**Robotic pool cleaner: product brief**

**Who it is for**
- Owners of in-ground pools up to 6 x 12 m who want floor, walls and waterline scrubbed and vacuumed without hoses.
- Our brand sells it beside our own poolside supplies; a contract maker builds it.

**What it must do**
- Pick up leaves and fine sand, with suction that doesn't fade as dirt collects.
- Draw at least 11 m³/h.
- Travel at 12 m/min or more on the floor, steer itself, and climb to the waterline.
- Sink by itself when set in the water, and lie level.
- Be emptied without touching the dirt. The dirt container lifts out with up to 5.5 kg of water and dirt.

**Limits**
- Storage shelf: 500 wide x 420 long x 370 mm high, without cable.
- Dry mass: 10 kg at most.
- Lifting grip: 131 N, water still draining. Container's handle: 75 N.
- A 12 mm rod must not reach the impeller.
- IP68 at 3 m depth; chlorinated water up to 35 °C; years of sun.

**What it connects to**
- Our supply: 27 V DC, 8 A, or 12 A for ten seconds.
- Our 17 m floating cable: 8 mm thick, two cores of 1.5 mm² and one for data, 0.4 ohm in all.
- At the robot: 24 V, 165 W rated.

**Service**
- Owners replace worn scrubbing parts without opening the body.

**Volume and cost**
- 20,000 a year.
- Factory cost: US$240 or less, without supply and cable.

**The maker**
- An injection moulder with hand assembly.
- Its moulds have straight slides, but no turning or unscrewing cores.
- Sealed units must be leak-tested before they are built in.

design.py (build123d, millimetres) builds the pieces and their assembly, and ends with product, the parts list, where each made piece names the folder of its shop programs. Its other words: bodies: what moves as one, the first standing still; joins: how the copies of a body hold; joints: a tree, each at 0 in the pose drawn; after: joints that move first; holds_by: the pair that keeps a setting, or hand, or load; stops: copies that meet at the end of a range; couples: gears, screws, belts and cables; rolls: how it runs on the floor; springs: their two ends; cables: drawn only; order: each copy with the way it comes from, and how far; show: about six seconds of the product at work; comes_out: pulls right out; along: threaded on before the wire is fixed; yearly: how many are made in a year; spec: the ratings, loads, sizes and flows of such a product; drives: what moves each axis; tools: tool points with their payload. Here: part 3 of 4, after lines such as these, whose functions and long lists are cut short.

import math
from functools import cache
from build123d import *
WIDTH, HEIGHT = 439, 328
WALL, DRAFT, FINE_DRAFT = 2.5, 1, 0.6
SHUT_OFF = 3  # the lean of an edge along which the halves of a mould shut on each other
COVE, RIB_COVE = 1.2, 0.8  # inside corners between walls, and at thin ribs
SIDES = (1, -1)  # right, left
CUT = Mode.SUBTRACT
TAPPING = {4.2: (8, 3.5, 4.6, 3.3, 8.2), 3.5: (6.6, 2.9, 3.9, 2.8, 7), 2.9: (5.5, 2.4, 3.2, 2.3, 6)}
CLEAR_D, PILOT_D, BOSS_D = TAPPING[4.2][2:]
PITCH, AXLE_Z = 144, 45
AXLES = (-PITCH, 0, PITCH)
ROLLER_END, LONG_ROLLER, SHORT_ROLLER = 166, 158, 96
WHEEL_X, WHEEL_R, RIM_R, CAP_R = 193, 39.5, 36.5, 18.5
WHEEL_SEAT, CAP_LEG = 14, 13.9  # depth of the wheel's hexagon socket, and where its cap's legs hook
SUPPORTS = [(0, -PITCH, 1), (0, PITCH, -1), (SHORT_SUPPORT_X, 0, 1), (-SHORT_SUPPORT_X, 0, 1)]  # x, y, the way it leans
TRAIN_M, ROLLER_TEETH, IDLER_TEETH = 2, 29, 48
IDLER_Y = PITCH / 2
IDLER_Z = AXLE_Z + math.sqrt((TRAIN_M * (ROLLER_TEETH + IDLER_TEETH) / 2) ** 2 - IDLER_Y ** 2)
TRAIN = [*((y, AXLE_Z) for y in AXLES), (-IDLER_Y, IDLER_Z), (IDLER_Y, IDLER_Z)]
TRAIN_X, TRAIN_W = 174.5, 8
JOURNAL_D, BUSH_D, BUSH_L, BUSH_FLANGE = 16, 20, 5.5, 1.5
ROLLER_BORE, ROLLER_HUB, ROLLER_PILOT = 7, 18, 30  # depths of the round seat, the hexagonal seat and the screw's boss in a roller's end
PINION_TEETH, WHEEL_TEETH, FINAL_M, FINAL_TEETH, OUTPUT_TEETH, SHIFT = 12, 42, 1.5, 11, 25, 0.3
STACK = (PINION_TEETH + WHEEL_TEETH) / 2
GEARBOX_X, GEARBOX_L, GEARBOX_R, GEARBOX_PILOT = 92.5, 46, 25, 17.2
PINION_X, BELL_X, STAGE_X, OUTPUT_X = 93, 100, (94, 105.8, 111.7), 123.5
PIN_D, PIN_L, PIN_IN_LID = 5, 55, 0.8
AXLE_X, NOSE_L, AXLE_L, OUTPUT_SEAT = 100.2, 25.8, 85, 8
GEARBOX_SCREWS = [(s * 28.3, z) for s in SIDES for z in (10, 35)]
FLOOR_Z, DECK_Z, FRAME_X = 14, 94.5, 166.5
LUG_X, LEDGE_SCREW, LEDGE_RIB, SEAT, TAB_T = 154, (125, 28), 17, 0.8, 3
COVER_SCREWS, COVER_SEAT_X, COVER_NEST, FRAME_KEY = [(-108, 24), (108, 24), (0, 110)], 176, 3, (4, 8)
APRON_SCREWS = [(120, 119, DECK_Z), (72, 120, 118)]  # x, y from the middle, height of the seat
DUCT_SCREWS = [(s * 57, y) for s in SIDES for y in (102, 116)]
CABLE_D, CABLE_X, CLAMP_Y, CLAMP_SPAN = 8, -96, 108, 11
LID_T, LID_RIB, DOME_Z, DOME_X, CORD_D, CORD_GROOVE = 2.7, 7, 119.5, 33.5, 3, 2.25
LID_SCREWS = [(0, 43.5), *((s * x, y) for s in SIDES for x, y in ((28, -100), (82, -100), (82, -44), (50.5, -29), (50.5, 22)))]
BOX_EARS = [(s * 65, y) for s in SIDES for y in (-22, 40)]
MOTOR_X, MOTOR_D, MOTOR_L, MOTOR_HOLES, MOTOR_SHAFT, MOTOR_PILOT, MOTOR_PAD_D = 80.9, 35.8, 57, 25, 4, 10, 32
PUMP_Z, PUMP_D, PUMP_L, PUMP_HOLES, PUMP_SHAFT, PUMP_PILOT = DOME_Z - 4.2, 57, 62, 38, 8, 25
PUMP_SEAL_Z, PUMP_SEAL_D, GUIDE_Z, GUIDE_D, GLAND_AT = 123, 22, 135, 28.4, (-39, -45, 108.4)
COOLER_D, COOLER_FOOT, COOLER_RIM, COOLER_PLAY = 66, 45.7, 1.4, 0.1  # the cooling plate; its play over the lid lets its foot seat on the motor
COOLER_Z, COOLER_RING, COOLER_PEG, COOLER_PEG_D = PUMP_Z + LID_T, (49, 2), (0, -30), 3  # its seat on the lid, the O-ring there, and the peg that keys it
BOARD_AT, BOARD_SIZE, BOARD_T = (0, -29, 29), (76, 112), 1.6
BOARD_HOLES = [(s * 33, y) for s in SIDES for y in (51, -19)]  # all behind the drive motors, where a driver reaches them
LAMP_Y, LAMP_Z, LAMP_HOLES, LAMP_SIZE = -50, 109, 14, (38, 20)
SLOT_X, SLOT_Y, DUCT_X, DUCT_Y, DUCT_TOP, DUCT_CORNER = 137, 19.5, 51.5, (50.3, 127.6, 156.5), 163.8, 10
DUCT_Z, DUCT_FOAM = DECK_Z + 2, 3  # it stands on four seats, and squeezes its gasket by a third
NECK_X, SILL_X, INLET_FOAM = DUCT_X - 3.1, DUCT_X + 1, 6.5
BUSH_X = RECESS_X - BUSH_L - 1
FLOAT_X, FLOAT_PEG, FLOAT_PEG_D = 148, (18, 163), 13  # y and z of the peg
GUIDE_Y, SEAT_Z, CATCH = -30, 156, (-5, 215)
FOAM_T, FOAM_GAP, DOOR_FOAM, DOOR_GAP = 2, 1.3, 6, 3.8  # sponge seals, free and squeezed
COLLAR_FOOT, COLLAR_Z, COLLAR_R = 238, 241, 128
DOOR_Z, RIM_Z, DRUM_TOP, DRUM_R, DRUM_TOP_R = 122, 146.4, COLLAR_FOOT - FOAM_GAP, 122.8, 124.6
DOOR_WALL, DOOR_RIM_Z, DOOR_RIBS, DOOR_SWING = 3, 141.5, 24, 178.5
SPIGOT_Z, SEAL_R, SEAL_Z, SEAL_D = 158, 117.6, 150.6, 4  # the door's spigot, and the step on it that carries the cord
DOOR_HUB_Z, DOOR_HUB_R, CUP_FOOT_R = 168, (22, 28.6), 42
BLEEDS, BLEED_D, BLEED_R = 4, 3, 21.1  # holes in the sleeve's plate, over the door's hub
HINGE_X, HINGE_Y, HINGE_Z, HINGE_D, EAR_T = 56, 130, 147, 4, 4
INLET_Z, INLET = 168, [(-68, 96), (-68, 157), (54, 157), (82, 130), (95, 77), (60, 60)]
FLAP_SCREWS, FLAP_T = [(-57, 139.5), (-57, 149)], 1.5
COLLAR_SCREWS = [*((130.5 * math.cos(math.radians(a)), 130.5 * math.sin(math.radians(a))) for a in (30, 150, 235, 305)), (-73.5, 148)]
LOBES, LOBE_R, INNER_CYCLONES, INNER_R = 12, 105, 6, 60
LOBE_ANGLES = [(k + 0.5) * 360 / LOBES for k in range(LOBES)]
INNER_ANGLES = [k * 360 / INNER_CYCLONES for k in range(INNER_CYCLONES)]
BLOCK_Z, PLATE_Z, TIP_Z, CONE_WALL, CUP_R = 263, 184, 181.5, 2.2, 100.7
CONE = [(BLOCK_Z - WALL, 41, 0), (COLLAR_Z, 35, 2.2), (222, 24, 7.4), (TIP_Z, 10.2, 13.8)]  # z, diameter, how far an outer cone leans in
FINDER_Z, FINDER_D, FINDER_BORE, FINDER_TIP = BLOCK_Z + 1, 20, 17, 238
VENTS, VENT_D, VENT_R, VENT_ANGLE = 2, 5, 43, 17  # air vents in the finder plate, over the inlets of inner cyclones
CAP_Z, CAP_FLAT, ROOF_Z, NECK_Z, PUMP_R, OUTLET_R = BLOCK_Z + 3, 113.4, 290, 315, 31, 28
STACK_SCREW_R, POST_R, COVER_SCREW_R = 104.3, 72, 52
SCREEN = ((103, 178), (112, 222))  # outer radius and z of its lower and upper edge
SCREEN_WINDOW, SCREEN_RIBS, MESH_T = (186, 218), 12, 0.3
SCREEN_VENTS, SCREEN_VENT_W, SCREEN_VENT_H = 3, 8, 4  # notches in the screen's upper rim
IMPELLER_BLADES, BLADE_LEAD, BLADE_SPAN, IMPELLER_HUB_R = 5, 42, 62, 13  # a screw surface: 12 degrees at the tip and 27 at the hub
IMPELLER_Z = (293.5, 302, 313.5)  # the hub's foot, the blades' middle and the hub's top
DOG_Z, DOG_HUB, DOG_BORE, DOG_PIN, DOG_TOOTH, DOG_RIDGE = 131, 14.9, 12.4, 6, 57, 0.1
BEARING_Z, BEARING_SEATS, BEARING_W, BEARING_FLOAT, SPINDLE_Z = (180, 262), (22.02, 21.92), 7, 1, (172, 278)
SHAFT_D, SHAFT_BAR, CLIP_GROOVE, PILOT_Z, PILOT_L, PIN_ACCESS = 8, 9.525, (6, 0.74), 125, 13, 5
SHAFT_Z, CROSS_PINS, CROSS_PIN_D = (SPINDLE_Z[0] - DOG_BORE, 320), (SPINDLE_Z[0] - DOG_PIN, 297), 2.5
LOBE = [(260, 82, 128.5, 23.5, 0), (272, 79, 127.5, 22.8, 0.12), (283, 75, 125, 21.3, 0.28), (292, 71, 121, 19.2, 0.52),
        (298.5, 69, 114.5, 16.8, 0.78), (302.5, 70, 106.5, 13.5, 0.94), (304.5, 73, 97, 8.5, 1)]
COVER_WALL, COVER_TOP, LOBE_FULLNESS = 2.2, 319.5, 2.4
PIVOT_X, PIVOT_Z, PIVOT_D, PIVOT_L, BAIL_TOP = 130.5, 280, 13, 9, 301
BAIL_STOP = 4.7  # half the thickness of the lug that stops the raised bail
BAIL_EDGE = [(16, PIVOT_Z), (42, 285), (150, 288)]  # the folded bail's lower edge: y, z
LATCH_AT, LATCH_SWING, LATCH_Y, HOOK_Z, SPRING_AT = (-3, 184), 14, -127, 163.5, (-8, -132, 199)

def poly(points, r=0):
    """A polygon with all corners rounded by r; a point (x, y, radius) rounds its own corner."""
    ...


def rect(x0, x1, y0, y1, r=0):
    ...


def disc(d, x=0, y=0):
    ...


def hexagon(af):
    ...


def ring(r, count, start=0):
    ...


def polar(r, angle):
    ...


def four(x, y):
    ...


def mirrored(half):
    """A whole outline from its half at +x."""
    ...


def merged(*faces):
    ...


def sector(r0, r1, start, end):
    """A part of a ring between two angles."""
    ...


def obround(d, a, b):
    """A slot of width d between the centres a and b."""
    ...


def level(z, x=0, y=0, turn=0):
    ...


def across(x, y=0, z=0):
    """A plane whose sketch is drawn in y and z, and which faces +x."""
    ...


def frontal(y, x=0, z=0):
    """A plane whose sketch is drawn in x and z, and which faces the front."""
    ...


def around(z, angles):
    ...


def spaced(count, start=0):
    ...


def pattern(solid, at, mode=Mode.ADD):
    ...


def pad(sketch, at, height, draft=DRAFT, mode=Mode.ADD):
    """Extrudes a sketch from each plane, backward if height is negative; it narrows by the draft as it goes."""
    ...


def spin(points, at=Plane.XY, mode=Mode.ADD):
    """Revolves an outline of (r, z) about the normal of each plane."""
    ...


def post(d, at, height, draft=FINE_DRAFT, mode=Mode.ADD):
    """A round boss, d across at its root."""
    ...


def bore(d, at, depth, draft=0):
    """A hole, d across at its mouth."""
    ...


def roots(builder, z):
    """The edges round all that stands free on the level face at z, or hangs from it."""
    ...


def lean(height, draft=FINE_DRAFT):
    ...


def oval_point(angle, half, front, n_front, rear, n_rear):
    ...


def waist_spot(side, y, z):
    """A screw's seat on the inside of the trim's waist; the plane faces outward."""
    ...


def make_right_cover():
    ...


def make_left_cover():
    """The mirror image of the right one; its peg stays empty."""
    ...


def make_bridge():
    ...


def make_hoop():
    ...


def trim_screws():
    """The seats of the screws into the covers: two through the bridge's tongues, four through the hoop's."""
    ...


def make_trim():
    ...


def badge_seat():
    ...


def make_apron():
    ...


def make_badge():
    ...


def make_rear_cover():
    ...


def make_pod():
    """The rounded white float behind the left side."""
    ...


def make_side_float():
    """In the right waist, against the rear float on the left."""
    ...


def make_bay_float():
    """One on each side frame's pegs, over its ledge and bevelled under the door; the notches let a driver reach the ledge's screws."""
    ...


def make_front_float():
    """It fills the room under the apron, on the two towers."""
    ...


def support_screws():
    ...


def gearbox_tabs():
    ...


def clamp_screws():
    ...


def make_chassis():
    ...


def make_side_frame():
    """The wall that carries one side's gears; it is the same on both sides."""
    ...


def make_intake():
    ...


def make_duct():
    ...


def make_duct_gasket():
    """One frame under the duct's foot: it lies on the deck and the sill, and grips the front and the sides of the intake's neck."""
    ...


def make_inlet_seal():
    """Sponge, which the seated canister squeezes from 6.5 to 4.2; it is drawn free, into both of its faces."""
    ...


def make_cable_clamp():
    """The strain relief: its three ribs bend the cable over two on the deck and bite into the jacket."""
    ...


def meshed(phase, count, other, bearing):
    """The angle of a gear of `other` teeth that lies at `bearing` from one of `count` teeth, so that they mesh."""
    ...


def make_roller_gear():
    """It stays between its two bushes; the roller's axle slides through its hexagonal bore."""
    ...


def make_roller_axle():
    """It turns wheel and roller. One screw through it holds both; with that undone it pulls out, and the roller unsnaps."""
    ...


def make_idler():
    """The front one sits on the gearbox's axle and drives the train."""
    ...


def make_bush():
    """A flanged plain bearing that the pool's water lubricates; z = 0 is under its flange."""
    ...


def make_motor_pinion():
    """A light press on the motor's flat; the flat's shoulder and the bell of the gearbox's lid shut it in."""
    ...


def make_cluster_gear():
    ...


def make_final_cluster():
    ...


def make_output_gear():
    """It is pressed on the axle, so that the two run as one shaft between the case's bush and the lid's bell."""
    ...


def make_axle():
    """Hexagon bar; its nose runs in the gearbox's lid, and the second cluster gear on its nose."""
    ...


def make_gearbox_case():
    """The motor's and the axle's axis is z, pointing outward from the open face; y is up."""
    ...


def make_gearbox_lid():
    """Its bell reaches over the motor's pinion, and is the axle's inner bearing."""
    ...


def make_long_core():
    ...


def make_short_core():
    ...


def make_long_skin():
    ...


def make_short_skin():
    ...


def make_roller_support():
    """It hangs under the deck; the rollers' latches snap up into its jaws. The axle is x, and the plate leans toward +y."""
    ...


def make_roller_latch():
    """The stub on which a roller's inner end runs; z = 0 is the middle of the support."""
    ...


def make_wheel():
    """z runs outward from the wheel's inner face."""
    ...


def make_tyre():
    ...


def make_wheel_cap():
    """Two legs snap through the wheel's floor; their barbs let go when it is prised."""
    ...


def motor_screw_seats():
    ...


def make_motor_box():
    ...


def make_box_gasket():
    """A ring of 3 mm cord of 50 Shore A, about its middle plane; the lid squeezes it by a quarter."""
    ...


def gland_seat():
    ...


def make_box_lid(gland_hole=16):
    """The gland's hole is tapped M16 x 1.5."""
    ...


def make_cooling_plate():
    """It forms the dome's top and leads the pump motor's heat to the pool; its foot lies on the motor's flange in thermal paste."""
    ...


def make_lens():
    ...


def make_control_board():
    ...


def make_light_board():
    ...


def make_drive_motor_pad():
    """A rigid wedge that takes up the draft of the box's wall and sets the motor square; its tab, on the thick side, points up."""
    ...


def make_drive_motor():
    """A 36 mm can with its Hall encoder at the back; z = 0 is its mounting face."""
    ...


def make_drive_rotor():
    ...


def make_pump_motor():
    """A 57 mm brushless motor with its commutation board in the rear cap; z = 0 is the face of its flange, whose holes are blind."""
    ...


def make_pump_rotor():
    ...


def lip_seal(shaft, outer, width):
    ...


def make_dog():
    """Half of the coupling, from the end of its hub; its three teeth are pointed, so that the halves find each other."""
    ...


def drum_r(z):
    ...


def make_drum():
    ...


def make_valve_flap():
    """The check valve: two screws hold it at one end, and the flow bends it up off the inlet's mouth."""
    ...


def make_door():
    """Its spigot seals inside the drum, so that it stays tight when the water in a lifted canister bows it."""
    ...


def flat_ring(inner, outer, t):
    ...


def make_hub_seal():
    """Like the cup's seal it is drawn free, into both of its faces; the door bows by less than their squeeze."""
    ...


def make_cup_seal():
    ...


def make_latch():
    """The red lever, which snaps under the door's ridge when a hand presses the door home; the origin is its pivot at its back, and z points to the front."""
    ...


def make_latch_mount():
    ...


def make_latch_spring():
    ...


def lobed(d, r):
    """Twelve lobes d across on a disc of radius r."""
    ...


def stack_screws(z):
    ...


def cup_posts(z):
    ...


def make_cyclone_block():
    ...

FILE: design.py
def round_cones(z, shift, rings=2):
    """Planes at z on the axes of the outer cones, where these lean in by shift, and of the inner ones."""
    return [level(z, *polar(r, a)) for r, angles in ((LOBE_R - shift, LOBE_ANGLES), (INNER_R, INNER_ANGLES))[:rings] for a in angles]


def make_collar():
    """The dark ring between the drum and the cyclones; it also roofs the inlet."""
    with BuildPart() as collar:
        pad(merged(disc(2 * COLLAR_R), poly(INLET[::-1], 8), *(obround(8, (x, y), (x * 0.9, y * 0.9 if y < 100 else y)) for x, y in COLLAR_SCREWS)),
            level(COLLAR_FOOT), COLLAR_Z - COLLAR_FOOT, 0)
        bore(2 * 97, level(COLLAR_FOOT), 4)
        bore(CONE[1][1] + 0.5, round_cones(COLLAR_FOOT, CONE[1][2], 1), 4)
        post(8.2, stack_screws(COLLAR_Z), BLOCK_Z - WALL - COLLAR_Z, DRAFT)
        bore(TAPPING[3.5][2] + 0.45, stack_screws(COLLAR_FOOT), BLOCK_Z - COLLAR_FOOT, FINE_DRAFT)
        bore(TAPPING[2.9][2], [level(COLLAR_FOOT, x, y) for x, y in COLLAR_SCREWS], 3)
    return collar.part


def make_collar_gasket():
    """It seals the rims of drum and screen to the collar, and hugs the outer cones."""
    with BuildPart() as gasket:
        pad(merged(disc(2 * COLLAR_R - 2.4), poly(INLET[::-1], 8)), Plane.XY, FOAM_T, 0)
        bore(2 * 108, Plane.XY, FOAM_T)
        bore(32, round_cones(0, 3.3, 1), FOAM_T)
    return gasket.part


def make_finder_gasket():
    """Sponge, squeezed from 1.5 to 1; its middle hole grips the sleeve, and it leaves the air vents open whichever way it is laid."""
    with BuildPart() as gasket:
        pad(lobed(40, 114), Plane.XY, 1.5, 0)
        bore(FINDER_D + 2 * COVE + 0.2, round_cones(0, 0), 1.5)
        bore(25.5, Plane.XY, 1.5)
        bore(9, stack_screws(0), 1.5)
        bore(VENT_D + 1, [level(0, *p) for s in SIDES for p in ring(VENT_R, INNER_CYCLONES, s * VENT_ANGLE)], 1.5)
    return gasket.part


def make_finder_plate():
    """It roofs the cyclones; a vortex finder hangs into each, and six feet carry the screws' load past the gasket."""
    with BuildPart() as plate:
        pad(lobed(40, 114), level(FINDER_Z), CAP_Z - FINDER_Z, 0)
        post(FINDER_D, round_cones(FINDER_Z, 0), FINDER_TIP - FINDER_Z, DRAFT)
        fillet(roots(plate, FINDER_Z), COVE)
        post(8, stack_screws(FINDER_Z), BLOCK_Z - FINDER_Z, 0)
        bore(FINDER_BORE, round_cones(CAP_Z, 0), FINDER_TIP - CAP_Z, FINE_DRAFT)
        bore(26.8, level(FINDER_Z), 3)
        bore(TAPPING[3.5][2], stack_screws(BLOCK_Z), 4)
        # They let out the air that stands above the finders' tips, so that the robot sinks and its pump primes
        bore(VENT_D, [level(FINDER_Z, *p) for p in ring(VENT_R, VENTS, VENT_ANGLE)], CAP_Z - FINDER_Z)
    return plate.part


def make_sleeve(stock=0):
    """The bearing tube of the impeller's shaft, on the lid of the fine dirt cup. Its foot slips over the cooling plate's post before the dogs meet,
    and centres one shaft on the other. This pilot and the two seats are moulded with stock, and bored."""
    (foot, head), top, lead = SPINDLE_Z, PLATE_Z + WALL, 0.3
    skirt, skirt_r = DOOR_HUB_Z + DOOR_GAP, sum(DOOR_HUB_R) / 2
    floors, pilot = (BEARING_Z[0] + BEARING_W + BEARING_FLOAT, BEARING_Z[1]), GUIDE_D / 2 + 0.05
    with BuildPart() as sleeve:
        spin([(pilot - 0.3, PILOT_Z), (16.6, PILOT_Z), (18.3, PLATE_Z, COVE), (skirt_r - 1.3, PLATE_Z, COVE), (skirt_r - 1.1, skirt), (skirt_r + 1.1, skirt),
              (skirt_r + 1.3, PLATE_Z, COVE), (CUP_R, PLATE_Z), (CUP_R, top), (16.2, top, RIB_COVE), (16.05, foot + WALL), (14.2, foot + WALL, RIB_COVE), (13, head),
              (9.25, head), (9.25, floors[1]), (10.05, floors[0]), (10.05, foot), (pilot - 0.3 - lean(foot - PILOT_Z, 0.55), foot)])
        for seat, end, floor, way in zip(BEARING_SEATS, SPINDLE_Z, floors, SIDES):
            r, deep = seat / 2 - stock, floor - end
            spin([(0, 0), (r + lead, 0), (r, way * lead), (r - (lean(deep) if stock else 0), deep), (0, deep)], level(end), CUT)
        if not stock:
            spin([(0, 0), (pilot + 1, 0), (pilot, 1), (pilot, PILOT_L), (0, PILOT_L)], level(PILOT_Z), CUT)
        bore(PIN_ACCESS, across(-20, 0, CROSS_PINS[0]), 40)  # the way to the dog's cross pin
        # They let the air out of the door's hub, and the pump draws pool water through them, over the cooling plate
        bore(BLEED_D, [level(PLATE_Z, *p) for p in ring(BLEED_R, BLEEDS, 45)], WALL)
        bore(13.2, round_cones(PLATE_Z, 13.1), WALL)
        bore(TAPPING[3.5][2], cup_posts(PLATE_Z), WALL)
    return sleeve.part


def make_tip_gasket():
    """It shuts the fine dirt cup: the cup's rim squeezes it, and it grips each cone's tip."""
    with BuildPart() as gasket:
        post(2 * CUP_R, Plane.XY, FOAM_T, 0)
        bore(9.8, round_cones(0, 13.5), FOAM_T)
        bore(sum(DOOR_HUB_R) + 2.8 + 2 * COVE, Plane.XY, FOAM_T)
        bore(12.6, cup_posts(0), FOAM_T)
    return gasket.part


def cup_floor(depth=0):
    """The lower and the upper end (r, z) of the funnel's inside, or of a line so far under it; it falls at 39 degrees, so that sand slides."""
    return (CUP_FOOT_R + 0.1, DOOR_Z + DOOR_WALL + DOOR_GAP + 3 - depth), (CUP_R - 2.5, SCREEN[0][1] - 1.2 - depth)


def make_dirt_cup():
    """The funnel under the cones' tips; its foot stands on the door's seal, and its ledge carries the screen."""
    foot, (r, ledge), rim = DOOR_Z + DOOR_WALL + DOOR_GAP, SCREEN[0], PLATE_Z - FOAM_GAP
    with BuildPart() as cup:
        spin([(CUP_FOOT_R, foot), (CUP_FOOT_R + 2.3, foot), (CUP_FOOT_R + 2.4, foot + 2), (CUP_R - 0.3, ledge - 2.4), (r - 0.2, ledge - 2.4), (r - 0.2, ledge),
              (CUP_R + 0.1, ledge), (CUP_R, rim), (CUP_R - 2.3, rim), (*cup_floor()[1], WALL), cup_floor()[0]])
        low, seat = 144, PLATE_Z - WALL
        funnel = spin([*cup_floor(1.5), (CUP_R, PLATE_Z), (CUP_FOOT_R, PLATE_Z)], mode=Mode.PRIVATE)
        add([p & funnel for p in post(13, cup_posts(low), PLATE_Z - low, mode=Mode.PRIVATE)])
        bore(8.4, cup_posts(low), seat - low, FINE_DRAFT)
        bore(TAPPING[3.5][2], cup_posts(seat), WALL)
    return cup.part


def screen_r(z):
    (r0, z0), (r1, z1) = SCREEN
    return r0 + (r1 - r0) * (z - z0) / (z1 - z0)


def screen_vents():
    """The air above the screen's windows leaves the drum through these notches; their sides lean, as the mould's halves shut there."""
    notch = rect(SCREEN[1][0], DRUM_TOP_R, -SCREEN_VENT_W / 2, SCREEN_VENT_W / 2)
    return pad(notch, around(DRUM_TOP, spaced(SCREEN_VENTS, 90)), -SCREEN_VENT_H, SHUT_OFF, Mode.PRIVATE)


def make_screen_frame():
    (r0, z0), (r1, z1) = SCREEN
    top = drum_r(DRUM_TOP) - WALL - 1
    with BuildPart() as frame:
        spin([(r0 - 2, z0), (r0, z0), (r1, z1), (top, DRUM_TOP - 2), (top - 0.05, DRUM_TOP), (top - 1.2, DRUM_TOP), (r1 - 1.9, z1 + 0.7)])
        low, high = SCREEN_WINDOW
        half = math.tan(math.pi / SCREEN_RIBS)
        window = poly([(80, -80 * half + 2.4), (125, -125 * half + 2.4), (125, 125 * half - 2.4), (80, 80 * half - 2.4)])
        sill = spin([(0, low - 8), (screen_r(low) - 1.4, low - 8), (screen_r(low) - 1.3, low), (0, low)], mode=Mode.PRIVATE)
        pattern(pad(window, level(low - 7.5), high - low + 7.5, FINE_DRAFT, Mode.PRIVATE) - sill, around(0, spaced(SCREEN_RIBS)), CUT)
        add(screen_vents(), mode=CUT)
    return frame.part


def make_mesh():
    """It laps the windows by 3 all round."""
    low, high = SCREEN_WINDOW[0] - 3, SCREEN_WINDOW[1] + 3
    with BuildPart() as mesh:
        spin([(screen_r(low) - 2 - MESH_T, low), (screen_r(low) - 2, low), (screen_r(high) - 2, high), (screen_r(high) - 2 - MESH_T, high)])
    return mesh.part


def shaft_profile():
    """The impeller's shaft (r, z) from its foot: two seats for a bearing and a seal, a shoulder for the impeller, and M6 for the nut."""
    (foot, tip), low, high, r = SHAFT_Z, BEARING_Z[0] + BEARING_W, BEARING_Z[1], SHAFT_D / 2
    thread = IMPELLER_Z[2] - 4
    points = [(0, foot), (r - 0.5, foot), (r, foot + 0.5), (r, low), (SHAFT_BAR / 2, low), (SHAFT_BAR / 2, high), (r, high), (r, thread - 0.3),
              (r - 0.3, thread), (2.3, thread), (2.3, thread + 2), (3, thread + 2), (3, tip - 0.7), (2.3, tip), (0, tip)]
    return [(x, z - foot) for x, z in points]


def make_impeller_shaft():
    with BuildPart() as shaft:
        spin(shaft_profile())
        r, wide = CLIP_GROOVE[0] / 2, CLIP_GROOVE[1]
        spin([(r, 0), (SHAFT_D, 0), (SHAFT_D, wide), (r, wide)], level(BEARING_Z[1] + BEARING_W - SHAFT_Z[0]), CUT)
        bore(CROSS_PIN_D, [across(-6, 0, z - SHAFT_Z[0]) for z in CROSS_PINS], 12)
    return shaft.part


def screwed(face, start, end):
    """A level sketch that climbs along the blades' screw surface from one angle back to another; at 0 it is at the blades' middle."""
    z0, z1 = (IMPELLER_Z[1] - BLADE_LEAD * angle / 360 for angle in (start, end))
    return Solid.extrude_linear_with_rotation(level(z0, turn=start) * face, (0, 0, z0), (0, 0, z1 - z0), end - start)


def blade_sector(half_angle):
    return pad(poly([(0, 0), polar(40, -half_angle), polar(40, half_angle)]), level(270), 60, 0, Mode.PRIVATE)


def make_impeller():
    """Turning about +z each blade leads with its bevelled low edge, and lifts the water. The nut clamps the hub on the shaft's shoulder."""
    (foot, middle, top), r = IMPELLER_Z, IMPELLER_HUB_R
    with BuildPart() as impeller:
        spin([(0, foot), (6.3, foot), (6.5, top - 4.4), (r - 2.4, middle + 4), (r - 2.2, foot), (r - 0.3, foot), (r - 0.05, middle - 4.8), (r, middle),
              (r - 0.05, middle + 4.8), (7.5, top), (0, top)])
        blade = screwed(sector(r - 1, PUMP_R - 0.7, -10, 10), BLADE_SPAN / 2 - 3, -BLADE_SPAN / 2 - 14) & blade_sector(BLADE_SPAN / 2)
        pattern(blade, around(0, spaced(IMPELLER_BLADES)))
        bore(SHAFT_D + 0.4, level(foot), top - 4 - foot, 0.55)
        bore(6.1, level(top), -4)
        pad(rect(-8, 8, -CROSS_PIN_D / 2 - 0.1, CROSS_PIN_D / 2 + 0.1), level(foot), CROSS_PINS[1] + 2 - foot, FINE_DRAFT, CUT)
    return impeller.part


def cap_line(t):
    """The top cap's outside from rim to neck (r, z), t inside it."""
    corners = [(109.2 - t, ROOF_Z - 5 - 0.3 * t), (105 - 0.4 * t, ROOF_Z - t), (38 - 0.3 * t, ROOF_Z - t), (PUMP_R + 2.5 - t, ROOF_Z + 4 - 0.6 * t)]
    return [(114 - t, CAP_Z), *((r, z, COVE) for r, z in corners), (PUMP_R + 2.2 - t, NECK_Z)]


def pivot_seats():
    return [Plane((s * PIVOT_X, 0, PIVOT_Z), z_dir=(s, 0, 0)) for s in SIDES]


def make_top_cap():
    inside = [(0, CAP_Z), *cap_line(2.2), (0, NECK_Z)]
    with BuildPart() as cap:
        spin([(0, CAP_Z), *cap_line(0), (0, NECK_Z)])
        pad(rect(-20, 20, -120, -CAP_FLAT), level(CAP_Z + 5), -5, mode=CUT)  # the gate's flat
        # The bail's pivots: each boss stands on a box, whose rear wall stops the raised bail
        for s in SIDES:
            root = across(s * 107, 0, PIVOT_Z)
            post(BOSS_D + 0.8, root, s * (PIVOT_X - 107))
            reach = s * (PIVOT_X - 107)
            pad(poly([(-5.2, 1.4), (-5.2, -1.4), (BAIL_STOP - lean(reach), -1.4), (BAIL_STOP - lean(reach), -13), (8.6, -13), (8.6, 1.4)]), root, reach, FINE_DRAFT)
            pad(poly([(-1.3, 0), (-1.3, -12.8), (6, -12.8), (6, -10.4), (1.3, -10.4), (1.3, 0)]), root, reach - s * 4.5, FINE_DRAFT)
        spin(inside, mode=CUT)
        bore(PILOT_D, pivot_seats(), -17, FINE_DRAFT)
        pad(rect(PUMP_R - 1, PUMP_R + 4, -2.1, 2.1), around(NECK_Z, spaced(2)), -3, mode=CUT)
        room = spin([(0, CAP_Z), *cap_line(1), (0, NECK_Z)], mode=Mode.PRIVATE)
        ribs = around(ROOF_Z - 1, spaced(6, 30))
        pad(rect(40, STACK_SCREW_R - 2, -1.05, 1.05), ribs, CAP_Z + 1 - ROOF_Z, FINE_DRAFT)  # they hold the finder plate down against the suction
        fillet(roots(cap, ROOF_Z - 2.2), RIB_COVE)
        add([p & room for p in pad(rect(STACK_SCREW_R + 2, 116, -1.1, 1.1), ribs, CAP_Z + 2 - ROOF_Z, FINE_DRAFT, Mode.PRIVATE)])
        add([p & room for p in post(TAPPING[3.5][4] + 0.6, stack_screws(ROOF_Z - 1), CAP_Z + 1 - ROOF_Z, mode=Mode.PRIVATE)])
        bore(TAPPING[3.5][3], stack_screws(CAP_Z), ROOF_Z - CAP_Z - 3, 0.55)
        bore(TAPPING[2.9][2], [level(ROOF_Z, *p) for p in ring(COVER_SCREW_R, 3)], -3)
    return cap.part


def cover_body(t):
    """The blue cover as a solid, t inside its skin: a dome with a neck, and twelve lobes."""
    past = 1 if t else 0
    with BuildPart() as body:
        spin([(0, BLOCK_Z - past), (117 - t, BLOCK_Z - past), (112.4 - 0.85 * t, 293 - 0.85 * t, 8 - t), (65, 301.6 - t), (62, 300.6 - t),
              (37.6 - t, 301.2 - t, 2 + t), (36 - t, COVER_TOP - t, 2.6 - t), (0, COVER_TOP - t)])
        sections = []
        for z, r0, r1, half, up in LOBE:
            side = t * math.sqrt(1 - up * up)
            points = [oval_point(a, (r1 - r0) / 2 - side, half - side, LOBE_FULLNESS, half - side, LOBE_FULLNESS) for a in spaced(12, 180)]
            sections.append(level(z - t * up, (r0 + r1) / 2) * Face(Wire([Edge.make_spline(points, periodic=True, parameters=list(range(13)))])))
        lobe = loft(sections, mode=Mode.PRIVATE) & post(300, level(BLOCK_Z - past), 60, 0, Mode.PRIVATE)
        pattern(lobe, around(0, LOBE_ANGLES))
        if not t:
            fillet([edge for edge in body.edges(Select.NEW) if (edge @ 0.5).Z > BLOCK_Z + 0.1], COVE)
    return body.part.solid()


def cover_notches():
    return [pad(rect(s * 105, s * 133, -10.5, 10.5), level(BLOCK_Z - 2), PIVOT_Z + 7.5 - BLOCK_Z, SHUT_OFF, Mode.PRIVATE) for s in SIDES]


def make_lobed_cover():
    with BuildPart() as cover:
        add(cover_body(0))
        add(cover_body(COVER_WALL), mode=CUT)
        add(cover_notches(), mode=CUT)
        bore(2 * OUTLET_R + 4.6, level(COVER_TOP), -4)
        bosses = [level(ROOF_Z, *p) for p in ring(COVER_SCREW_R, 3)]
        post(TAPPING[2.9][4], [b.offset(9.5) for b in bosses], -9.5, DRAFT)
        bore(TAPPING[2.9][3], bosses, 8.6, FINE_DRAFT)
    return cover.part


def make_cap_float():
    """It lies between the top cap and the lobed cover, on the cover's three bosses."""
    with BuildPart() as block:
        spin([(39.5, 0), (93, 0), (92.8, 3.8), (70, 8), (39.8, 8)])
        bore(TAPPING[2.9][4] + 1, [level(8, *p) for p in ring(COVER_SCREW_R, 3)], -8, 2)
    return block.part


def make_outlet_guard():
    """Clear vanes keep fingers from the impeller and straighten the jet; z = 0 is on the top cap's neck."""
    high, flange = HEIGHT - NECK_Z, COVER_TOP - COVER_WALL - NECK_Z
    with BuildPart() as guard:
        spin([(OUTLET_R, 1.6), (PUMP_R - 0.5, 0), (PUMP_R + 2.2, 0), (PUMP_R + 2.2, flange), (OUTLET_R + 2, flange), (OUTLET_R + 1.8, high - 1), (OUTLET_R + 0.3, high - 1)])
        spin([(7.4, 0), (9.2, 0), (9, high, 5.8), (0, high), (0, high - 1.8), (7.2, high - 1.8, 4)])
        spin([(18.2, 0), (19.8, 0), (19.6, high - 3), (18.4, high - 3)])
        vane = pad(poly([(8, -0.8), (OUTLET_R + 1.2, 2.2), (OUTLET_R + 1.2, 3.8), (8, 0.8)]), Plane.XY, high - 1.5, FINE_DRAFT, Mode.PRIVATE)
        pattern(vane & pad(poly([(7, -1), (31, -1), (31, high), (16, high), (7, high - 8)]), frontal(10), 20, 0, Mode.PRIVATE), around(0, spaced(10, 12)))
        fillet([edge for edge in guard.edges(Select.NEW) if abs((edge % 0.5).Z) > 0.9 and edge.length > 8], RIB_COVE)
        pad(rect(PUMP_R + 0.1, PUMP_R + 2, -1.9, 1.9), around(0, spaced(2)), -2.5)  # keys
    return guard.part


def bail_outline(t):
    """The folded bail's outer edge from above, t inside its skin."""
    side, rear = 138.9 - t, 138 - t
    shoulder, corner, back = (side, 16), (109 - 0.8 * t, 87 - 0.6 * t), (62 - 0.4 * t, 127 - 0.9 * t)
    flip = lambda p: (-p[0], p[1])
    return Face(Wire([Edge.make_line((-side, -20), (side, -20)), Edge.make_line((side, -20), shoulder), Edge.make_three_point_arc(shoulder, corner, back),
                      Edge.make_three_point_arc(back, (0, rear), flip(back)), Edge.make_three_point_arc(flip(back), flip(corner), flip(shoulder)),
                      Edge.make_line(flip(shoulder), (-side, -20))]))


def bail_room(t):
    """The room under the folded bail's top, t inside its skin."""
    side = poly([(14.4, 270), (150, 270), (150, BAIL_TOP - t), (46, BAIL_TOP - t), (14.4 + lean(BAIL_TOP - 275, SHUT_OFF), BAIL_TOP - 4.7 - t)])
    return pad(bail_outline(t), level(270), BAIL_TOP - 269, 1.5, Mode.PRIVATE) & pad(side, across(-150), 300, 0, Mode.PRIVATE)


def hook_room(side, reach):
    """All that lies outside the inner face of the bail's hook."""
    return pad(rect(side * 133.2, side * reach, -15, 15), level(PIVOT_Z), CATCH[1] - 13 - PIVOT_Z, 0.55, Mode.PRIVATE)


def make_bail():
    hub, (catch_y, catch_z) = PIVOT_X + 0.4, CATCH
    jaw = catch_z - PIVOT_D / 2 - PIVOT_Z  # its lead-in draws the canister down onto the inlet's seal
    with BuildPart() as bail:
        pad(bail_outline(0), level(PIVOT_Z), BAIL_TOP + 1 - PIVOT_Z, 1.5)
        pad(poly([(-3, PIVOT_Z), *BAIL_EDGE, (150, BAIL_TOP), (46, BAIL_TOP), (-3, PIVOT_Z + 13.4)]), across(-150), 300, 0, Mode.INTERSECT)
        inner = merged(disc(246), poly(mirrored([(hub + 3.6, -60), (hub + 3.6, 15.6), (112, 38), (100, 38)])))
        pad(inner, level(BAIL_TOP + 1), -25, mode=CUT)
        add(bail_room(2.9), mode=CUT)
        # The grip's inner wall
        grip = spin([(123, BAIL_TOP - 1), (125.8, BAIL_TOP - 1), (125.6, 291), (123.2, 291)], mode=Mode.PRIVATE)
        add(grip & pad(rect(-48, 48, 90, 140), level(BAIL_TOP), -12, mode=Mode.PRIVATE))
        for s in SIDES:
            # The hub, and the hook that reaches down to the trim's catch when the bail lies folded
            face = across(s * (hub + PIVOT_L - 0.8), 0, PIVOT_Z)
            spin([(0, 0), (7, 0), (14, s * 0.5), (13.9, s * (PIVOT_L - 0.8)), (0, s * (PIVOT_L - 0.8))], across(s * hub, 0, PIVOT_Z))
            hook = poly([(-10, 0), (-10, catch_z + 12 - PIVOT_Z), (-5, catch_z + 7 - PIVOT_Z), (catch_y + 7, catch_z + 7 - PIVOT_Z), (catch_y + 6.5, jaw),
                         (catch_y - 1, jaw), (catch_y - 4, jaw - 1), (catch_y - 4, catch_z - 11 - PIVOT_Z), (10, catch_z - 11 - PIVOT_Z), (10, 0)])
            add(hook_room(s, 141) & pad(hook, face.offset(-s * 7), s * 7, mode=Mode.PRIVATE))
            pad(rect(-7.4, 7.4, catch_z + 14 - PIVOT_Z, -16), face, -s * 3, mode=CUT)
            pad(rect(4.4, 7.6, catch_z - 8.4 - PIVOT_Z, catch_z + 15 - PIVOT_Z), face, -s * 3, mode=CUT)
            spin([(9.8, 0), (11.8, 0), (11.7, -s * 5.5), (9.9, -s * 5.5)], face, CUT)
            bore(PIVOT_D + 0.22, face, -s * PIVOT_L, FINE_DRAFT)
            bore(PIVOT_D + 2.5, face, -s * 2)  # for the friction ring
            for way in SIDES:
                pad(rect(s * (hub - 4.5), s * (hub + 1), -12.8, -8.8), level(PIVOT_Z), way * BAIL_STOP, FINE_DRAFT)
    return bail.part


def make_pivot_bush():
    """The bail's pivot, and the catch for its hook: a cup that hides its screw's head, and fits its shank closely."""
    r, hole = PIVOT_D / 2, 4.3 / 2
    with BuildPart() as bush:
        spin([(hole, 0), (r - 0.4, 0), (r - 0.1, 0.4), (r, PIVOT_L), (r + 1.5, PIVOT_L), (r + 1.5, PIVOT_L + 1.2), (4.5, PIVOT_L + 1.2), (4.3, 2), (hole, 2)])
    return bush.part


# ---------------------------------------------------------------- standard parts
def tapping_screw(d, length):
    head, high = TAPPING[d][:2]
    with BuildPart() as screw:
        spin([(0, -length), (0.1 * d, -length), (d / 2, 0.8 * d - length), (d / 2, 0), (head / 2, 0), (head / 2, 0.58 * high), (0.33 * head, high), (0, high)])
        pad(hexagon(0.75 * d), level(high), -0.5 * high, 0, CUT)
    return screw.part


def pan_screw(d, length, head, high):
    with BuildPart() as screw:
        spin([(0, -length), (0.39 * d, -length), (d / 2, 0.12 * d - length), (d / 2, 0), (head / 2, 0), (head / 2, 0.45 * high), (0.3 * head, high), (0, high)])
        pad(rect(-0.45 * d, 0.45 * d, -0.1 * d, 0.1 * d), around(high, (0, 90)), -0.5 * high, 0, CUT)
    return screw.part


def dowel(d, length):
    with BuildPart() as pin:
        spin([(0, 0), (0.4 * d, 0), (d / 2, 0.1 * d), (d / 2, length - 0.1 * d), (0.4 * d, length), (0, length)])
    return pin.part


def spring_pin(d, length):
    """A slotted pin, as it is squeezed in its hole."""
    with BuildPart() as pin:
        spin([(0.37 * d, 0), (0.44 * d, 0), (d / 2, 0.15 * d), (d / 2, length - 0.15 * d), (0.44 * d, length), (0.37 * d, length)])
        pad(rect(0, d, -0.1, 0.1), Plane.XY, length, 0, CUT)
    return pin.part


def o_ring(inner, cord):
    with BuildPart() as seal:
        Torus((inner + cord) / 2, cord / 2)
    return seal.part


def make_e_clip():
    r = CLIP_GROOVE[0] / 2
    with BuildPart() as clip:
        post(12, Plane.XY, 0.7, 0)
        pad(merged(disc(2 * r), poly([(0, -r + 0.4), (r, -r + 0.4), (7, -r), (7, r), (r, r - 0.4), (0, r - 0.4)])), Plane.XY, 0.7, 0, CUT)
    return clip.part


def make_dome_nut():
    """DIN 986, M6: its nylon insert locks it."""
    with BuildPart() as nut:
        pad(hexagon(10), Plane.XY, 4.5, 0)
        spin([(0, 0), (4.75, 0), (4.75, 10.5, 4), (0, 10.5)])
        bore(6, Plane.XY, 8)
    return nut.part


def make_outer_ring():
    """Of a 608 bearing, with its balls and seals."""
    with BuildPart() as outer:
        spin([(6.3, 0), (10.7, 0), (11, 0.3), (11, 6.7), (10.7, 7), (6.3, 7)])
    return outer.part


def make_gland():
    with BuildPart() as gland:
        spin([(CABLE_D / 2, -8), (8, -8), (8, 0), (7.6, 0), (7.6, 5.5), (10.6, 5.5), (10.6, 19), (10, 20.1), (7.6, 25), (CABLE_D / 2, 25)])
        pad(hexagon(19), Plane.XY, 3.5, 0)
        bore(CABLE_D, level(-8), 33)
    return gland.part


# ---------------------------------------------------------------- where the copies stand
def bearing_of(a, b):
    return math.degrees(math.atan2(b[1] - a[1], b[0] - a[0]))


# Angles of the gears in mesh, from +y toward +z; the gearbox's axle stands at 0
FRONT_TURN, MIDDLE_TURN = (meshed(0, IDLER_TEETH, ROLLER_TEETH, bearing_of(TRAIN[3], TRAIN[k])) for k in (0, 1))
IDLER_TURN = meshed(MIDDLE_TURN, ROLLER_TEETH, IDLER_TEETH, bearing_of(TRAIN[1], TRAIN[4]))
TRAIN_TURNS = (FRONT_TURN, MIDDLE_TURN, meshed(IDLER_TURN, IDLER_TEETH, ROLLER_TEETH, bearing_of(TRAIN[4], TRAIN[2])), 0, IDLER_TURN)
FINAL_TURN = meshed(0, OUTPUT_TEETH, FINAL_TEETH, 90)
SECOND_TURN = meshed(FINAL_TURN, WHEEL_TEETH, PINION_TEETH, 270)
FIRST_TURN = meshed(SECOND_TURN, WHEEL_TEETH, PINION_TEETH, 90)
MOTOR_TURN = meshed(FIRST_TURN, WHEEL_TEETH, PINION_TEETH, 270)
ROLLERS = [(s, y, turn, LONG_ROLLER if y else SHORT_ROLLER) for s in SIDES for y, turn in zip(AXLES, TRAIN_TURNS)]
ORIGIN, PUMP_TURN = Location(), Rot(Z=60)


def on_axis(side, x, y, z, turn=0, way=1):
    """A place on a transverse axis; its z points outward on that side, or inward if way is -1."""
    return Plane((side * x, y, z), x_dir=(0, *polar(1, turn)), z_dir=(side * way, 0, 0)).location


def in_gearbox(x, turn=0, upper=False):
    return [on_axis(s, x, -IDLER_Y, IDLER_Z + STACK * upper, turn) for s in SIDES]

def gearbox_places():
    return [on_axis(s, GEARBOX_X, -IDLER_Y, IDLER_Z, 90 - s * 90) for s in SIDES]


def from_above(z, points):
    return [Location((x, y, z)) for x, y in points]


def from_below(z, points):
    return [Location((x, y, z), (180, 0, 0)) for x, y in points]


def against(plane, offset=0):
    """A screw that is driven along a plane's normal."""
    return plane.offset(offset).location * Rot(X=180)


def core_places(length):
    return [on_axis(s, x, y, AXLE_Z, turn, way) for s, y, turn, long in ROLLERS if long == length for x, way in ((ROLLER_END, -1), (ROLLER_END - long, 1))]


def skin_places(length):
    return [on_axis(1, s * (ROLLER_END - long / 2), y, AXLE_Z, turn) for s, y, turn, long in ROLLERS if long == length]


def wheel_places(z=0):
    return [on_axis(s, WHEEL_X + z, y, AXLE_Z, turn) for s, y, turn, _ in ROLLERS]


def cross_pin_places():
    return [*(across(-6, 0, z).location for z in CROSS_PINS), PUMP_TURN * across(-6, 0, DOG_Z + DOG_PIN).location]


def catch_seats():
    return [waist_spot(s, *CATCH).offset(-0.38) for s in SIDES]


if __name__ == "__main__":
    catch_screw, screw_13, screw_16, screw_22, wheel_screw = (tapping_screw(4.2, length) for length in (9.5, 13, 16, 22, 70))
    small_screw, lid_screw, stack_screw = tapping_screw(2.9, 9.5), tapping_screw(3.5, 13), tapping_screw(3.5, 38)
    motor_screw, pump_screw = pan_screw(3, 10, 5.6, 2.4), pan_screw(4, 12, 8, 3.1)
    motor_washer, washer_lip = flat_ring(4.8, 7.5, 1), flat_ring(3.6, 4.8, 1.26)
    pump_washer, pump_lip = flat_ring(6.1, 8.6, 1), flat_ring(4.9, 6.1, 1.26)
    inner_ring, outer_ring = flat_ring(8, 12.5, BEARING_W), make_outer_ring()
    side_frame, bush, roller_gear, roller_axle, idler, dog = make_side_frame(), make_bush(), make_roller_gear(), make_roller_axle(), make_idler(), make_dog()
    long_core, short_core, long_skin, short_skin, bay_float = make_long_core(), make_short_core(), make_long_skin(), make_short_skin(), make_bay_float()
    support, roller_latch, wheel, tyre, wheel_cap = make_roller_support(), make_roller_latch(), make_wheel(), make_tyre(), make_wheel_cap()
    case, case_lid, pinion, cluster, final, output = (make_gearbox_case(), make_gearbox_lid(), make_motor_pinion(), make_cluster_gear(),
                                                      make_final_cluster(), make_output_gear())
    axle, gear_pin, motor, rotor, wedge = make_axle(), dowel(PIN_D, PIN_L), make_drive_motor(), make_drive_rotor(), make_drive_motor_pad()
    motor_seal, spindle_seal = lip_seal(4, 12, 6), lip_seal(8, 22.2, 7)  # its rubber case is drawn with its oversize
    pivot_bush, friction_ring, cross_pin, hinge_pin = make_pivot_bush(), o_ring(PIVOT_D, 1.5), spring_pin(CROSS_PIN_D, 12), spring_pin(HINGE_D, 10)
    pump_holes, lamp_holes = ring(PUMP_HOLES / 2, 4, 45), [(s * LAMP_HOLES, LAMP_Y) for s in SIDES]
    assembly = Compound(children=[
        ORIGIN * make_chassis(),  # Chassis-1
        *[Rot(Z=a) * side_frame for a in (0, 180)],  # Side frame
        ORIGIN * make_right_cover(),  # Right cover-1
        ORIGIN * make_left_cover(),  # Left cover-1
        ORIGIN * make_bridge(),  # Bridge-1
        ORIGIN * make_hoop(),  # Hoop-1
        ORIGIN * make_trim(),  # Trim-1
        ORIGIN * make_apron(),  # Apron-1
        badge_seat().location * make_badge(),  # Badge-1
        ORIGIN * make_rear_cover(),  # Rear cover-1
        ORIGIN * make_pod(),  # Rear float-1
        on_axis(1, FLOAT_X, 0, FLOAT_PEG[1]) * make_side_float(),  # Side float-1
        *[Rot(Z=a) * bay_float for a in (0, 180)],  # Bay float
        ORIGIN * make_front_float(),  # Front float-1
        ORIGIN * make_intake(),  # Intake-1
        ORIGIN * make_duct(),  # Duct-1
        Pos(0, 0, DUCT_Z - DUCT_FOAM) * make_duct_gasket(),  # Duct gasket-1
        Pos(0, 0, (DUCT_TOP + INLET_Z - INLET_FOAM) / 2) * make_inlet_seal(),  # Inlet seal-1
        Pos(CABLE_X, CLAMP_Y, DECK_Z) * make_cable_clamp(),  # Cable clamp-1
        *[Pos(x, y, AXLE_Z) * Rot(Z=90 - way * 90) * support for x, y, way in SUPPORTS],  # Roller support
        *[on_axis(s, LONG_ROLLER - long, y, AXLE_Z) * roller_latch for s, y, _, long in ROLLERS],  # Roller latch
        *[place * long_core for place in core_places(LONG_ROLLER)],  # Long roller core
        *[place * short_core for place in core_places(SHORT_ROLLER)],  # Short roller core
        *[place * long_skin for place in skin_places(LONG_ROLLER)],  # Long roller skin
        *[place * short_skin for place in skin_places(SHORT_ROLLER)],  # Short roller skin
        *[on_axis(s, TRAIN_X, y, AXLE_Z, turn) * roller_gear for s, y, turn, _ in ROLLERS],  # Roller gear
        *[on_axis(s, ROLLER_END - ROLLER_HUB, y, AXLE_Z, turn) * roller_axle for s, y, turn, _ in ROLLERS],  # Roller axle
        *[on_axis(s, TRAIN_X, *TRAIN[k], TRAIN_TURNS[k]) * idler for s in SIDES for k in (3, 4)],  # Idler gear
        *[on_axis(s, FRAME_X + BUSH_L, y, z, way=-1) * bush for s in SIDES for y, z in TRAIN],  # Inner bush
        *[on_axis(s, BUSH_X, y, z) * bush for s in SIDES for y, z in TRAIN],  # Outer bush
        *[place * wheel for place in wheel_places()],  # Wheel
        *[place * tyre for place in wheel_places()],  # Tyre
        *[place * wheel_cap for place in wheel_places(WHEEL_SEAT + WALL)],  # Wheel cap
        *[place * case for place in gearbox_places()],  # Gearbox case
        *[place * case_lid for place in gearbox_places()],  # Gearbox lid
        *[on_axis(s, GEARBOX_X + GEARBOX_L - WALL + BUSH_L, *TRAIN[3], way=-1) * bush for s in SIDES],  # Gearbox bush
        *[place * pinion for place in in_gearbox(PINION_X, MOTOR_TURN)],  # Motor pinion
        *[place * cluster for place in in_gearbox(STAGE_X[0], FIRST_TURN, True) + in_gearbox(STAGE_X[1], SECOND_TURN)],  # Cluster gear
        *[place * final for place in in_gearbox(STAGE_X[2], FINAL_TURN, True)],  # Final cluster gear
        *[place * output for place in in_gearbox(OUTPUT_X)],  # Output gear
        *[place * axle for place in in_gearbox(AXLE_X)],  # Axle
        *[place * gear_pin for place in in_gearbox(GEARBOX_X - PIN_IN_LID, upper=True)],  # Gear pin
        ORIGIN * make_motor_box(),  # Motor box-1
        ORIGIN * make_box_lid(),  # Box lid-1
        Pos(0, 0, DECK_Z - CORD_GROOVE / 2) * make_box_gasket(),  # Box gasket-1
        Pos(*BOARD_AT) * make_control_board(),  # Control board-1
        Pos(0, LAMP_Y, LAMP_Z - BOARD_T) * make_light_board(),  # Light board-1
        Pos(0, LAMP_Y, LAMP_Z) * make_lens(),  # Lens-1
        Pos(0, LAMP_Y, DOME_Z - WALL - 1.3) * o_ring(12, 2),  # Lens O ring-1
        gland_seat().offset(0.8).location * make_gland(),  # Cable gland-1
        gland_seat().offset(-0.1).location * flat_ring(16, 21, 1),  # Gland washer-1
        *[on_axis(s, MOTOR_X, -IDLER_Y, IDLER_Z, 90 + s * 90) * motor for s in SIDES],  # Drive motor
        *[place * rotor for place in in_gearbox(MOTOR_X, MOTOR_TURN)],  # Drive rotor
        *[on_axis(s, MOTOR_X, -IDLER_Y, IDLER_Z, 90 - s * 90) * wedge for s in SIDES],  # Drive motor pad
        *[place * motor_seal for place in in_gearbox(GEARBOX_X - 6.3)],  # Drive shaft seal
        Pos(0, 0, PUMP_Z) * make_pump_motor(),  # Pump motor-1
        Pos(0, 0, PUMP_Z) * PUMP_TURN * make_pump_rotor(),  # Pump rotor-1
        ORIGIN * make_cooling_plate(),  # Cooling plate-1
        Pos(0, 0, DOME_Z - COOLER_RIM - 0.375 * COOLER_RING[1]) * o_ring(*COOLER_RING),  # Outer flange O ring-1
        Pos(0, 0, PUMP_SEAL_Z) * spindle_seal,  # Pump shaft seal-1
        Pos(0, 0, DOG_Z) * PUMP_TURN * dog,  # Drive dog-1
        ORIGIN * make_drum(),  # Drum-1
        Pos(0, 0, INLET_Z + WALL) * make_valve_flap(),  # Valve flap-1
        ORIGIN * make_door(),  # Door-1
        Pos(0, 0, SEAL_Z + SEAL_D / 2 - 0.1) * o_ring(2 * SEAL_R - 0.2, SEAL_D),  # Door seal-1
        Pos(0, 0, DOOR_HUB_Z + (DOOR_GAP - DOOR_FOAM) / 2) * make_hub_seal(),  # Hub seal-1
        Pos(0, 0, DOOR_Z + DOOR_WALL + (DOOR_GAP - DOOR_FOAM) / 2) * make_cup_seal(),  # Cup seal-1
        *[on_axis(s, HINGE_X - 0.6, HINGE_Y, HINGE_Z) * hinge_pin for s in SIDES],  # Hinge pin
        frontal(LATCH_Y, *LATCH_AT).location * make_latch(),  # Latch-1
        ORIGIN * make_latch_mount(),  # Latch mount-1
        across(*SPRING_AT).location * make_latch_spring(),  # Latch spring-1
        ORIGIN * make_collar(),  # Collar-1
        Pos(0, 0, COLLAR_FOOT - FOAM_T) * make_collar_gasket(),  # Collar gasket-1
        ORIGIN * make_cyclone_block(),  # Cyclone block-1
        Pos(0, 0, BLOCK_Z - 0.25) * make_finder_gasket(),  # Finder gasket-1
        ORIGIN * make_finder_plate(),  # Finder plate-1
        ORIGIN * make_sleeve(),  # Sleeve-1
        Pos(0, 0, PLATE_Z - FOAM_T) * make_tip_gasket(),  # Tip gasket-1
        ORIGIN * make_dirt_cup(),  # Dirt cup-1
        ORIGIN * make_screen_frame(),  # Screen frame-1
        ORIGIN * make_mesh(),  # Mesh-1
        Pos(0, 0, SHAFT_Z[0]) * make_impeller_shaft(),  # Impeller shaft-1
        *[Pos(0, 0, z) * inner_ring for z in BEARING_Z],  # Bearing inner ring
        *[Pos(0, 0, z) * outer_ring for z in BEARING_Z],  # Bearing outer ring
        Pos(0, 0, BEARING_Z[1] + BEARING_W + 0.02) * make_e_clip(),  # Shaft clip-1
        *[place * spindle_seal for place in from_below(SPINDLE_Z[0] + 7.3, [(0, 0)]) + from_above(SPINDLE_Z[1] - 7, [(0, 0)])],  # Spindle seal
        *[place * cross_pin for place in cross_pin_places()],  # Cross pin
        Pos(0, 0, SPINDLE_Z[0]) * Rot(X=180) * dog,  # Shaft dog-1
        ORIGIN * make_impeller(),  # Impeller-1
        Pos(0, 0, IMPELLER_Z[2]) * make_dome_nut(),  # Impeller nut-1
        ORIGIN * make_top_cap(),  # Top cap-1
        Pos(0, 0, ROOF_Z) * make_cap_float(),  # Cap float-1
        ORIGIN * make_lobed_cover(),  # Lobed cover-1
        Pos(0, 0, NECK_Z) * make_outlet_guard(),  # Outlet guard-1
        ORIGIN * make_bail(),  # Bail-1
        *[seat.location * pivot_bush for seat in pivot_seats()],  # Pivot bush
        *[seat.offset(PIVOT_L - 1.3).location * friction_ring for seat in pivot_seats()],  # Friction ring
        *[against(seat) * pivot_bush for seat in catch_seats()],  # Catch
        *[place * screw_13 for place in from_above(DECK_Z, support_screws())],  # Support screw
        *[place * screw_13 for place in from_above(DECK_Z + LID_T, BOX_EARS)],  # Box screw
        *[place * screw_13 for place in from_above(DECK_Z + SEAT + TAB_T, gearbox_tabs())],  # Gearbox screw
        *[place * screw_13 for place in from_above(DUCT_Z + WALL, DUCT_SCREWS)],  # Duct screw
        *[place * screw_13 for place in from_above(DECK_Z + 3, clamp_screws())],  # Clamp screw
        *[place * screw_13 for place in from_above(DECK_Z + SEAT + TAB_T, four(*LEDGE_SCREW))],  # Ledge screw
        *[place * screw_16 for x, y in four(LUG_X, IDLER_Y) for place in from_below(FLOOR_Z - WALL * (y > 0), [(x, y)])],  # Lug screw
        *[place * screw_13 for x, y, z in APRON_SCREWS for place in from_below(z - WALL, four(x, y))],  # Apron screw
        *[on_axis(s, COVER_SEAT_X - WALL, y, z, way=-1) * screw_13 for s in SIDES for y, z in COVER_SCREWS],  # Cover screw
        *[against(seat) * screw_22 for seat in trim_screws()],  # Trim screw
        *[against(seat, -2) * catch_screw for seat in catch_seats()],  # Catch screw
        *[seat.offset(2).location * screw_16 for seat in pivot_seats()],  # Pivot screw
        *[place * wheel_screw for place in wheel_places(WHEEL_SEAT + WALL)],  # Wheel screw
        *[place * Pos(x, y, -WALL) * Rot(X=180) * small_screw for place in gearbox_places() for x, y in GEARBOX_SCREWS],  # Case screw
        *[place * lid_screw for place in from_above(DECK_Z + LID_T, LID_SCREWS)],  # Lid screw
        *[place * small_screw for place in from_above(BOARD_AT[2] + BOARD_T, [(x, y + BOARD_AT[1]) for x, y in BOARD_HOLES])],  # Board screw
        *[place * small_screw for place in from_below(LAMP_Z - BOARD_T, lamp_holes)],  # Lamp screw
        *[seat.location * motor_washer for seat in motor_screw_seats()],  # Motor washer
        *[seat.offset(-0.13).location * washer_lip for seat in motor_screw_seats()],  # Motor washer lip
        *[seat.offset(1).location * motor_screw for seat in motor_screw_seats()],  # Motor screw
        *[place * pump_washer for place in from_above(DOME_Z, pump_holes)],  # Pump washer
        *[place * pump_lip for place in from_above(DOME_Z - 0.13, pump_holes)],  # Pump washer lip
        *[place * pump_screw for place in from_above(DOME_Z + 1, pump_holes)],  # Pump screw
        *[place * small_screw for place in from_above(COLLAR_Z, COLLAR_SCREWS)],  # Collar screw
        *[place * small_screw for place in from_above(INLET_Z + WALL + FLAP_T, FLAP_SCREWS)],  # Flap screw
        *[against(seat) * stack_screw for seat in stack_screws(COLLAR_FOOT)],  # Stack screw
        *[against(seat) * lid_screw for seat in cup_posts(PLATE_Z - WALL)],  # Cup screw
        *[place * small_screw for place in from_below(ROOF_Z - 2.2, ring(COVER_SCREW_R, 3))],  # Cap screw
    ])


# ---------------------------------------------------------------- the product
WHITE, BLUE, BLACK, DARK, GREY = "#e6e3ee plastic", "#2a62cf plastic", "#1c1c1e plastic", "#38383a plastic", "#a9a7b2 plastic"
UP, DOWN, FRONT, REAR = (0, 0, 1), (0, 0, -1), (0, -1, 0), (0, 1, 0)
SIDE_NAMES, AXLE_NAMES = ("right", "left"), ("front", "middle", "rear")
GEAR_RATIO = (WHEEL_TEETH / PINION_TEETH) ** 3 * OUTPUT_TEETH / FINAL_TEETH * ROLLER_TEETH / IDLER_TEETH  # 59 to 1
DRIVE_MOTOR = "DC motor 36 mm, 24 V 15 W, 3000 rpm, 0.045 N m, with Hall encoder"
PUMP_MOTOR = "brushless motor 57 mm, 24 V 105 W, 3500 rpm, 0.29 N m, with built-in commutation, an aluminium flange and a cross-drilled shaft"
BONDED_SEAL = "bonded seal M3, 3.6 x 7.5 x 1, stainless with an EPDM lip"
PUMP_BONDED_SEAL = "self-centring bonded seal M4, 4.9 x 8.6 x 1, stainless with an EPDM lip"


def made(name, material, finish, folder=None, **more):
    return {name: {"folder": folder or name.lower().replace(" ", "_"), "material": material, "finish": finish, **more}}


def bought(what, *names, **more):
    return {name: {"bought": what, **more} for name in names}


def copies(name, *numbers):
    return [f"{name}-{n}" for n in numbers]


def first(name, count):
    return copies(name, *range(1, count + 1))


def of_side(name, side, count):
    """The copies on the right (0) or on the left (1), of which each side has `count`."""
    return copies(name, *range(side * count + 1, (side + 1) * count + 1))


def roller_copies(side, axle):
    """Skin, outer core and inner core of a roller."""
    size, number = ("Short", side + 1) if axle == 1 else ("Long", 2 * side + axle // 2 + 1)
    return f"{size} roller skin-{number}", f"{size} roller core-{2 * number - 1}", f"{size} roller core-{2 * number}"


def put(names, way=None, travel=40, **more):
    step = {"put": [names] if isinstance(names, str) else names, **more}
    return {**step, "from": list(way), "travel": travel} if way else step


def group(name, *steps):
    return {"group": name, "steps": list(steps)}


def tapped(d, pitch, points, depth):
    return [{"male": False, "d": d, "pitch": pitch, "from": [x, y, 0], "to": [x, y, -depth]} for x, y in points]


def hinge(name, at, axis, on="frame", **more):
    return {"name": name, "type": "hinge", "on": on, "moves": name, "at": list(at), "axis": list(axis), **more}


def side_drive(side):
    """Bodies, joints, couples and joins of the right (0) or left (1) drive."""
    word, s, n = SIDE_NAMES[side], SIDES[side], side + 1
    gears, idlers = of_side("Roller gear", side, 3), of_side("Idler gear", side, 2)
    rollers = [f"{word} {axle} roller" for axle in AXLE_NAMES]
    axle, idler, final, second, first_stage, rotor = (f"{word} {w}" for w in ("axle", "idler", "third cluster", "second cluster", "first cluster", "motor"))
    bodies = {rollers[k]: [*roller_copies(side, k), *(f"{w}-{3 * side + k + 1}" for w in ("Roller gear", "Roller axle", "Wheel", "Tyre", "Wheel cap", "Wheel screw"))] for k in range(3)}
    bodies |= {axle: [idlers[0], f"Axle-{n}", f"Output gear-{n}"], idler: [idlers[1]], final: [f"Final cluster gear-{n}"], second: [f"Cluster gear-{n + 2}"],
               first_stage: [f"Cluster gear-{n}"], rotor: [f"Drive rotor-{n}", f"Motor pinion-{n}"]}
    upper = (-IDLER_Y, IDLER_Z + STACK)
    places = [*((TRAIN_X, *p) for p in TRAIN), (STAGE_X[2], *upper), (STAGE_X[1], *TRAIN[3]), (STAGE_X[0], *upper), (MOTOR_X, *TRAIN[3])]
    joints = [hinge(name, (s * x, y, z), (1, 0, 0)) for name, (x, y, z) in zip(bodies, places)]
    train, stage = ROLLER_TEETH / IDLER_TEETH, WHEEL_TEETH / PINION_TEETH
    meshes = [(axle, rollers[0], train, idlers[0], gears[0]), (rollers[1], axle, 1 / train, gears[1], idlers[0]), (idler, rollers[1], train, idlers[1], gears[1]),
              (rollers[2], idler, 1 / train, gears[2], idlers[1]), (final, axle, OUTPUT_TEETH / FINAL_TEETH, bodies[final][0], bodies[axle][2]),
              (second, final, stage, bodies[second][0], bodies[final][0]), (first_stage, second, stage, bodies[first_stage][0], bodies[second][0]),
              (rotor, first_stage, stage, bodies[rotor][1], bodies[first_stage][0])]
    couples = [{"follows": a, "drive": b, "ratio": -ratio, "between": pair} for a, b, ratio, *pair in meshes]
    cover = f"{word.capitalize()} cover-1"
    joins = [[f"Motor pinion-{n}", f"Drive rotor-{n}", "press"], [f"Gear pin-{n}", f"Gearbox case-{n}", "press"], [f"Drive shaft seal-{n}", "Motor box-1", "press"],
             [f"Gearbox bush-{n}", f"Gearbox case-{n}", "press"], [f"Output gear-{n}", f"Axle-{n}", "press"], [f"Hinge pin-{n}", "Drum-1", "press"],
             [f"Bay float-{n}", f"Side frame-{n}", "press"],
             [f"Spindle seal-{n}", "Sleeve-1", "press"], [f"Bearing inner ring-{n}", "Impeller shaft-1", "press"], [f"Cross pin-{n}", "Impeller shaft-1", "press"],
             *([b, f"Side frame-{n}", "press"] for b in of_side("Inner bush", side, 5)), *([b, cover, "press"] for b in of_side("Outer bush", side, 5))]
    for k in range(3):
        skin, *cores = roller_copies(side, k)
        number = 3 * side + k + 1
        joins += [*([skin, core, "press"] for core in cores), [f"Tyre-{number}", f"Wheel-{number}", "overmould"], [f"Wheel cap-{number}", f"Wheel-{number}", "snap"],
                  [f"Roller latch-{number}", f"Roller support-{(1, 3 + side, 2)[k]}", "snap"]]
    return bodies, joints, couples, joins
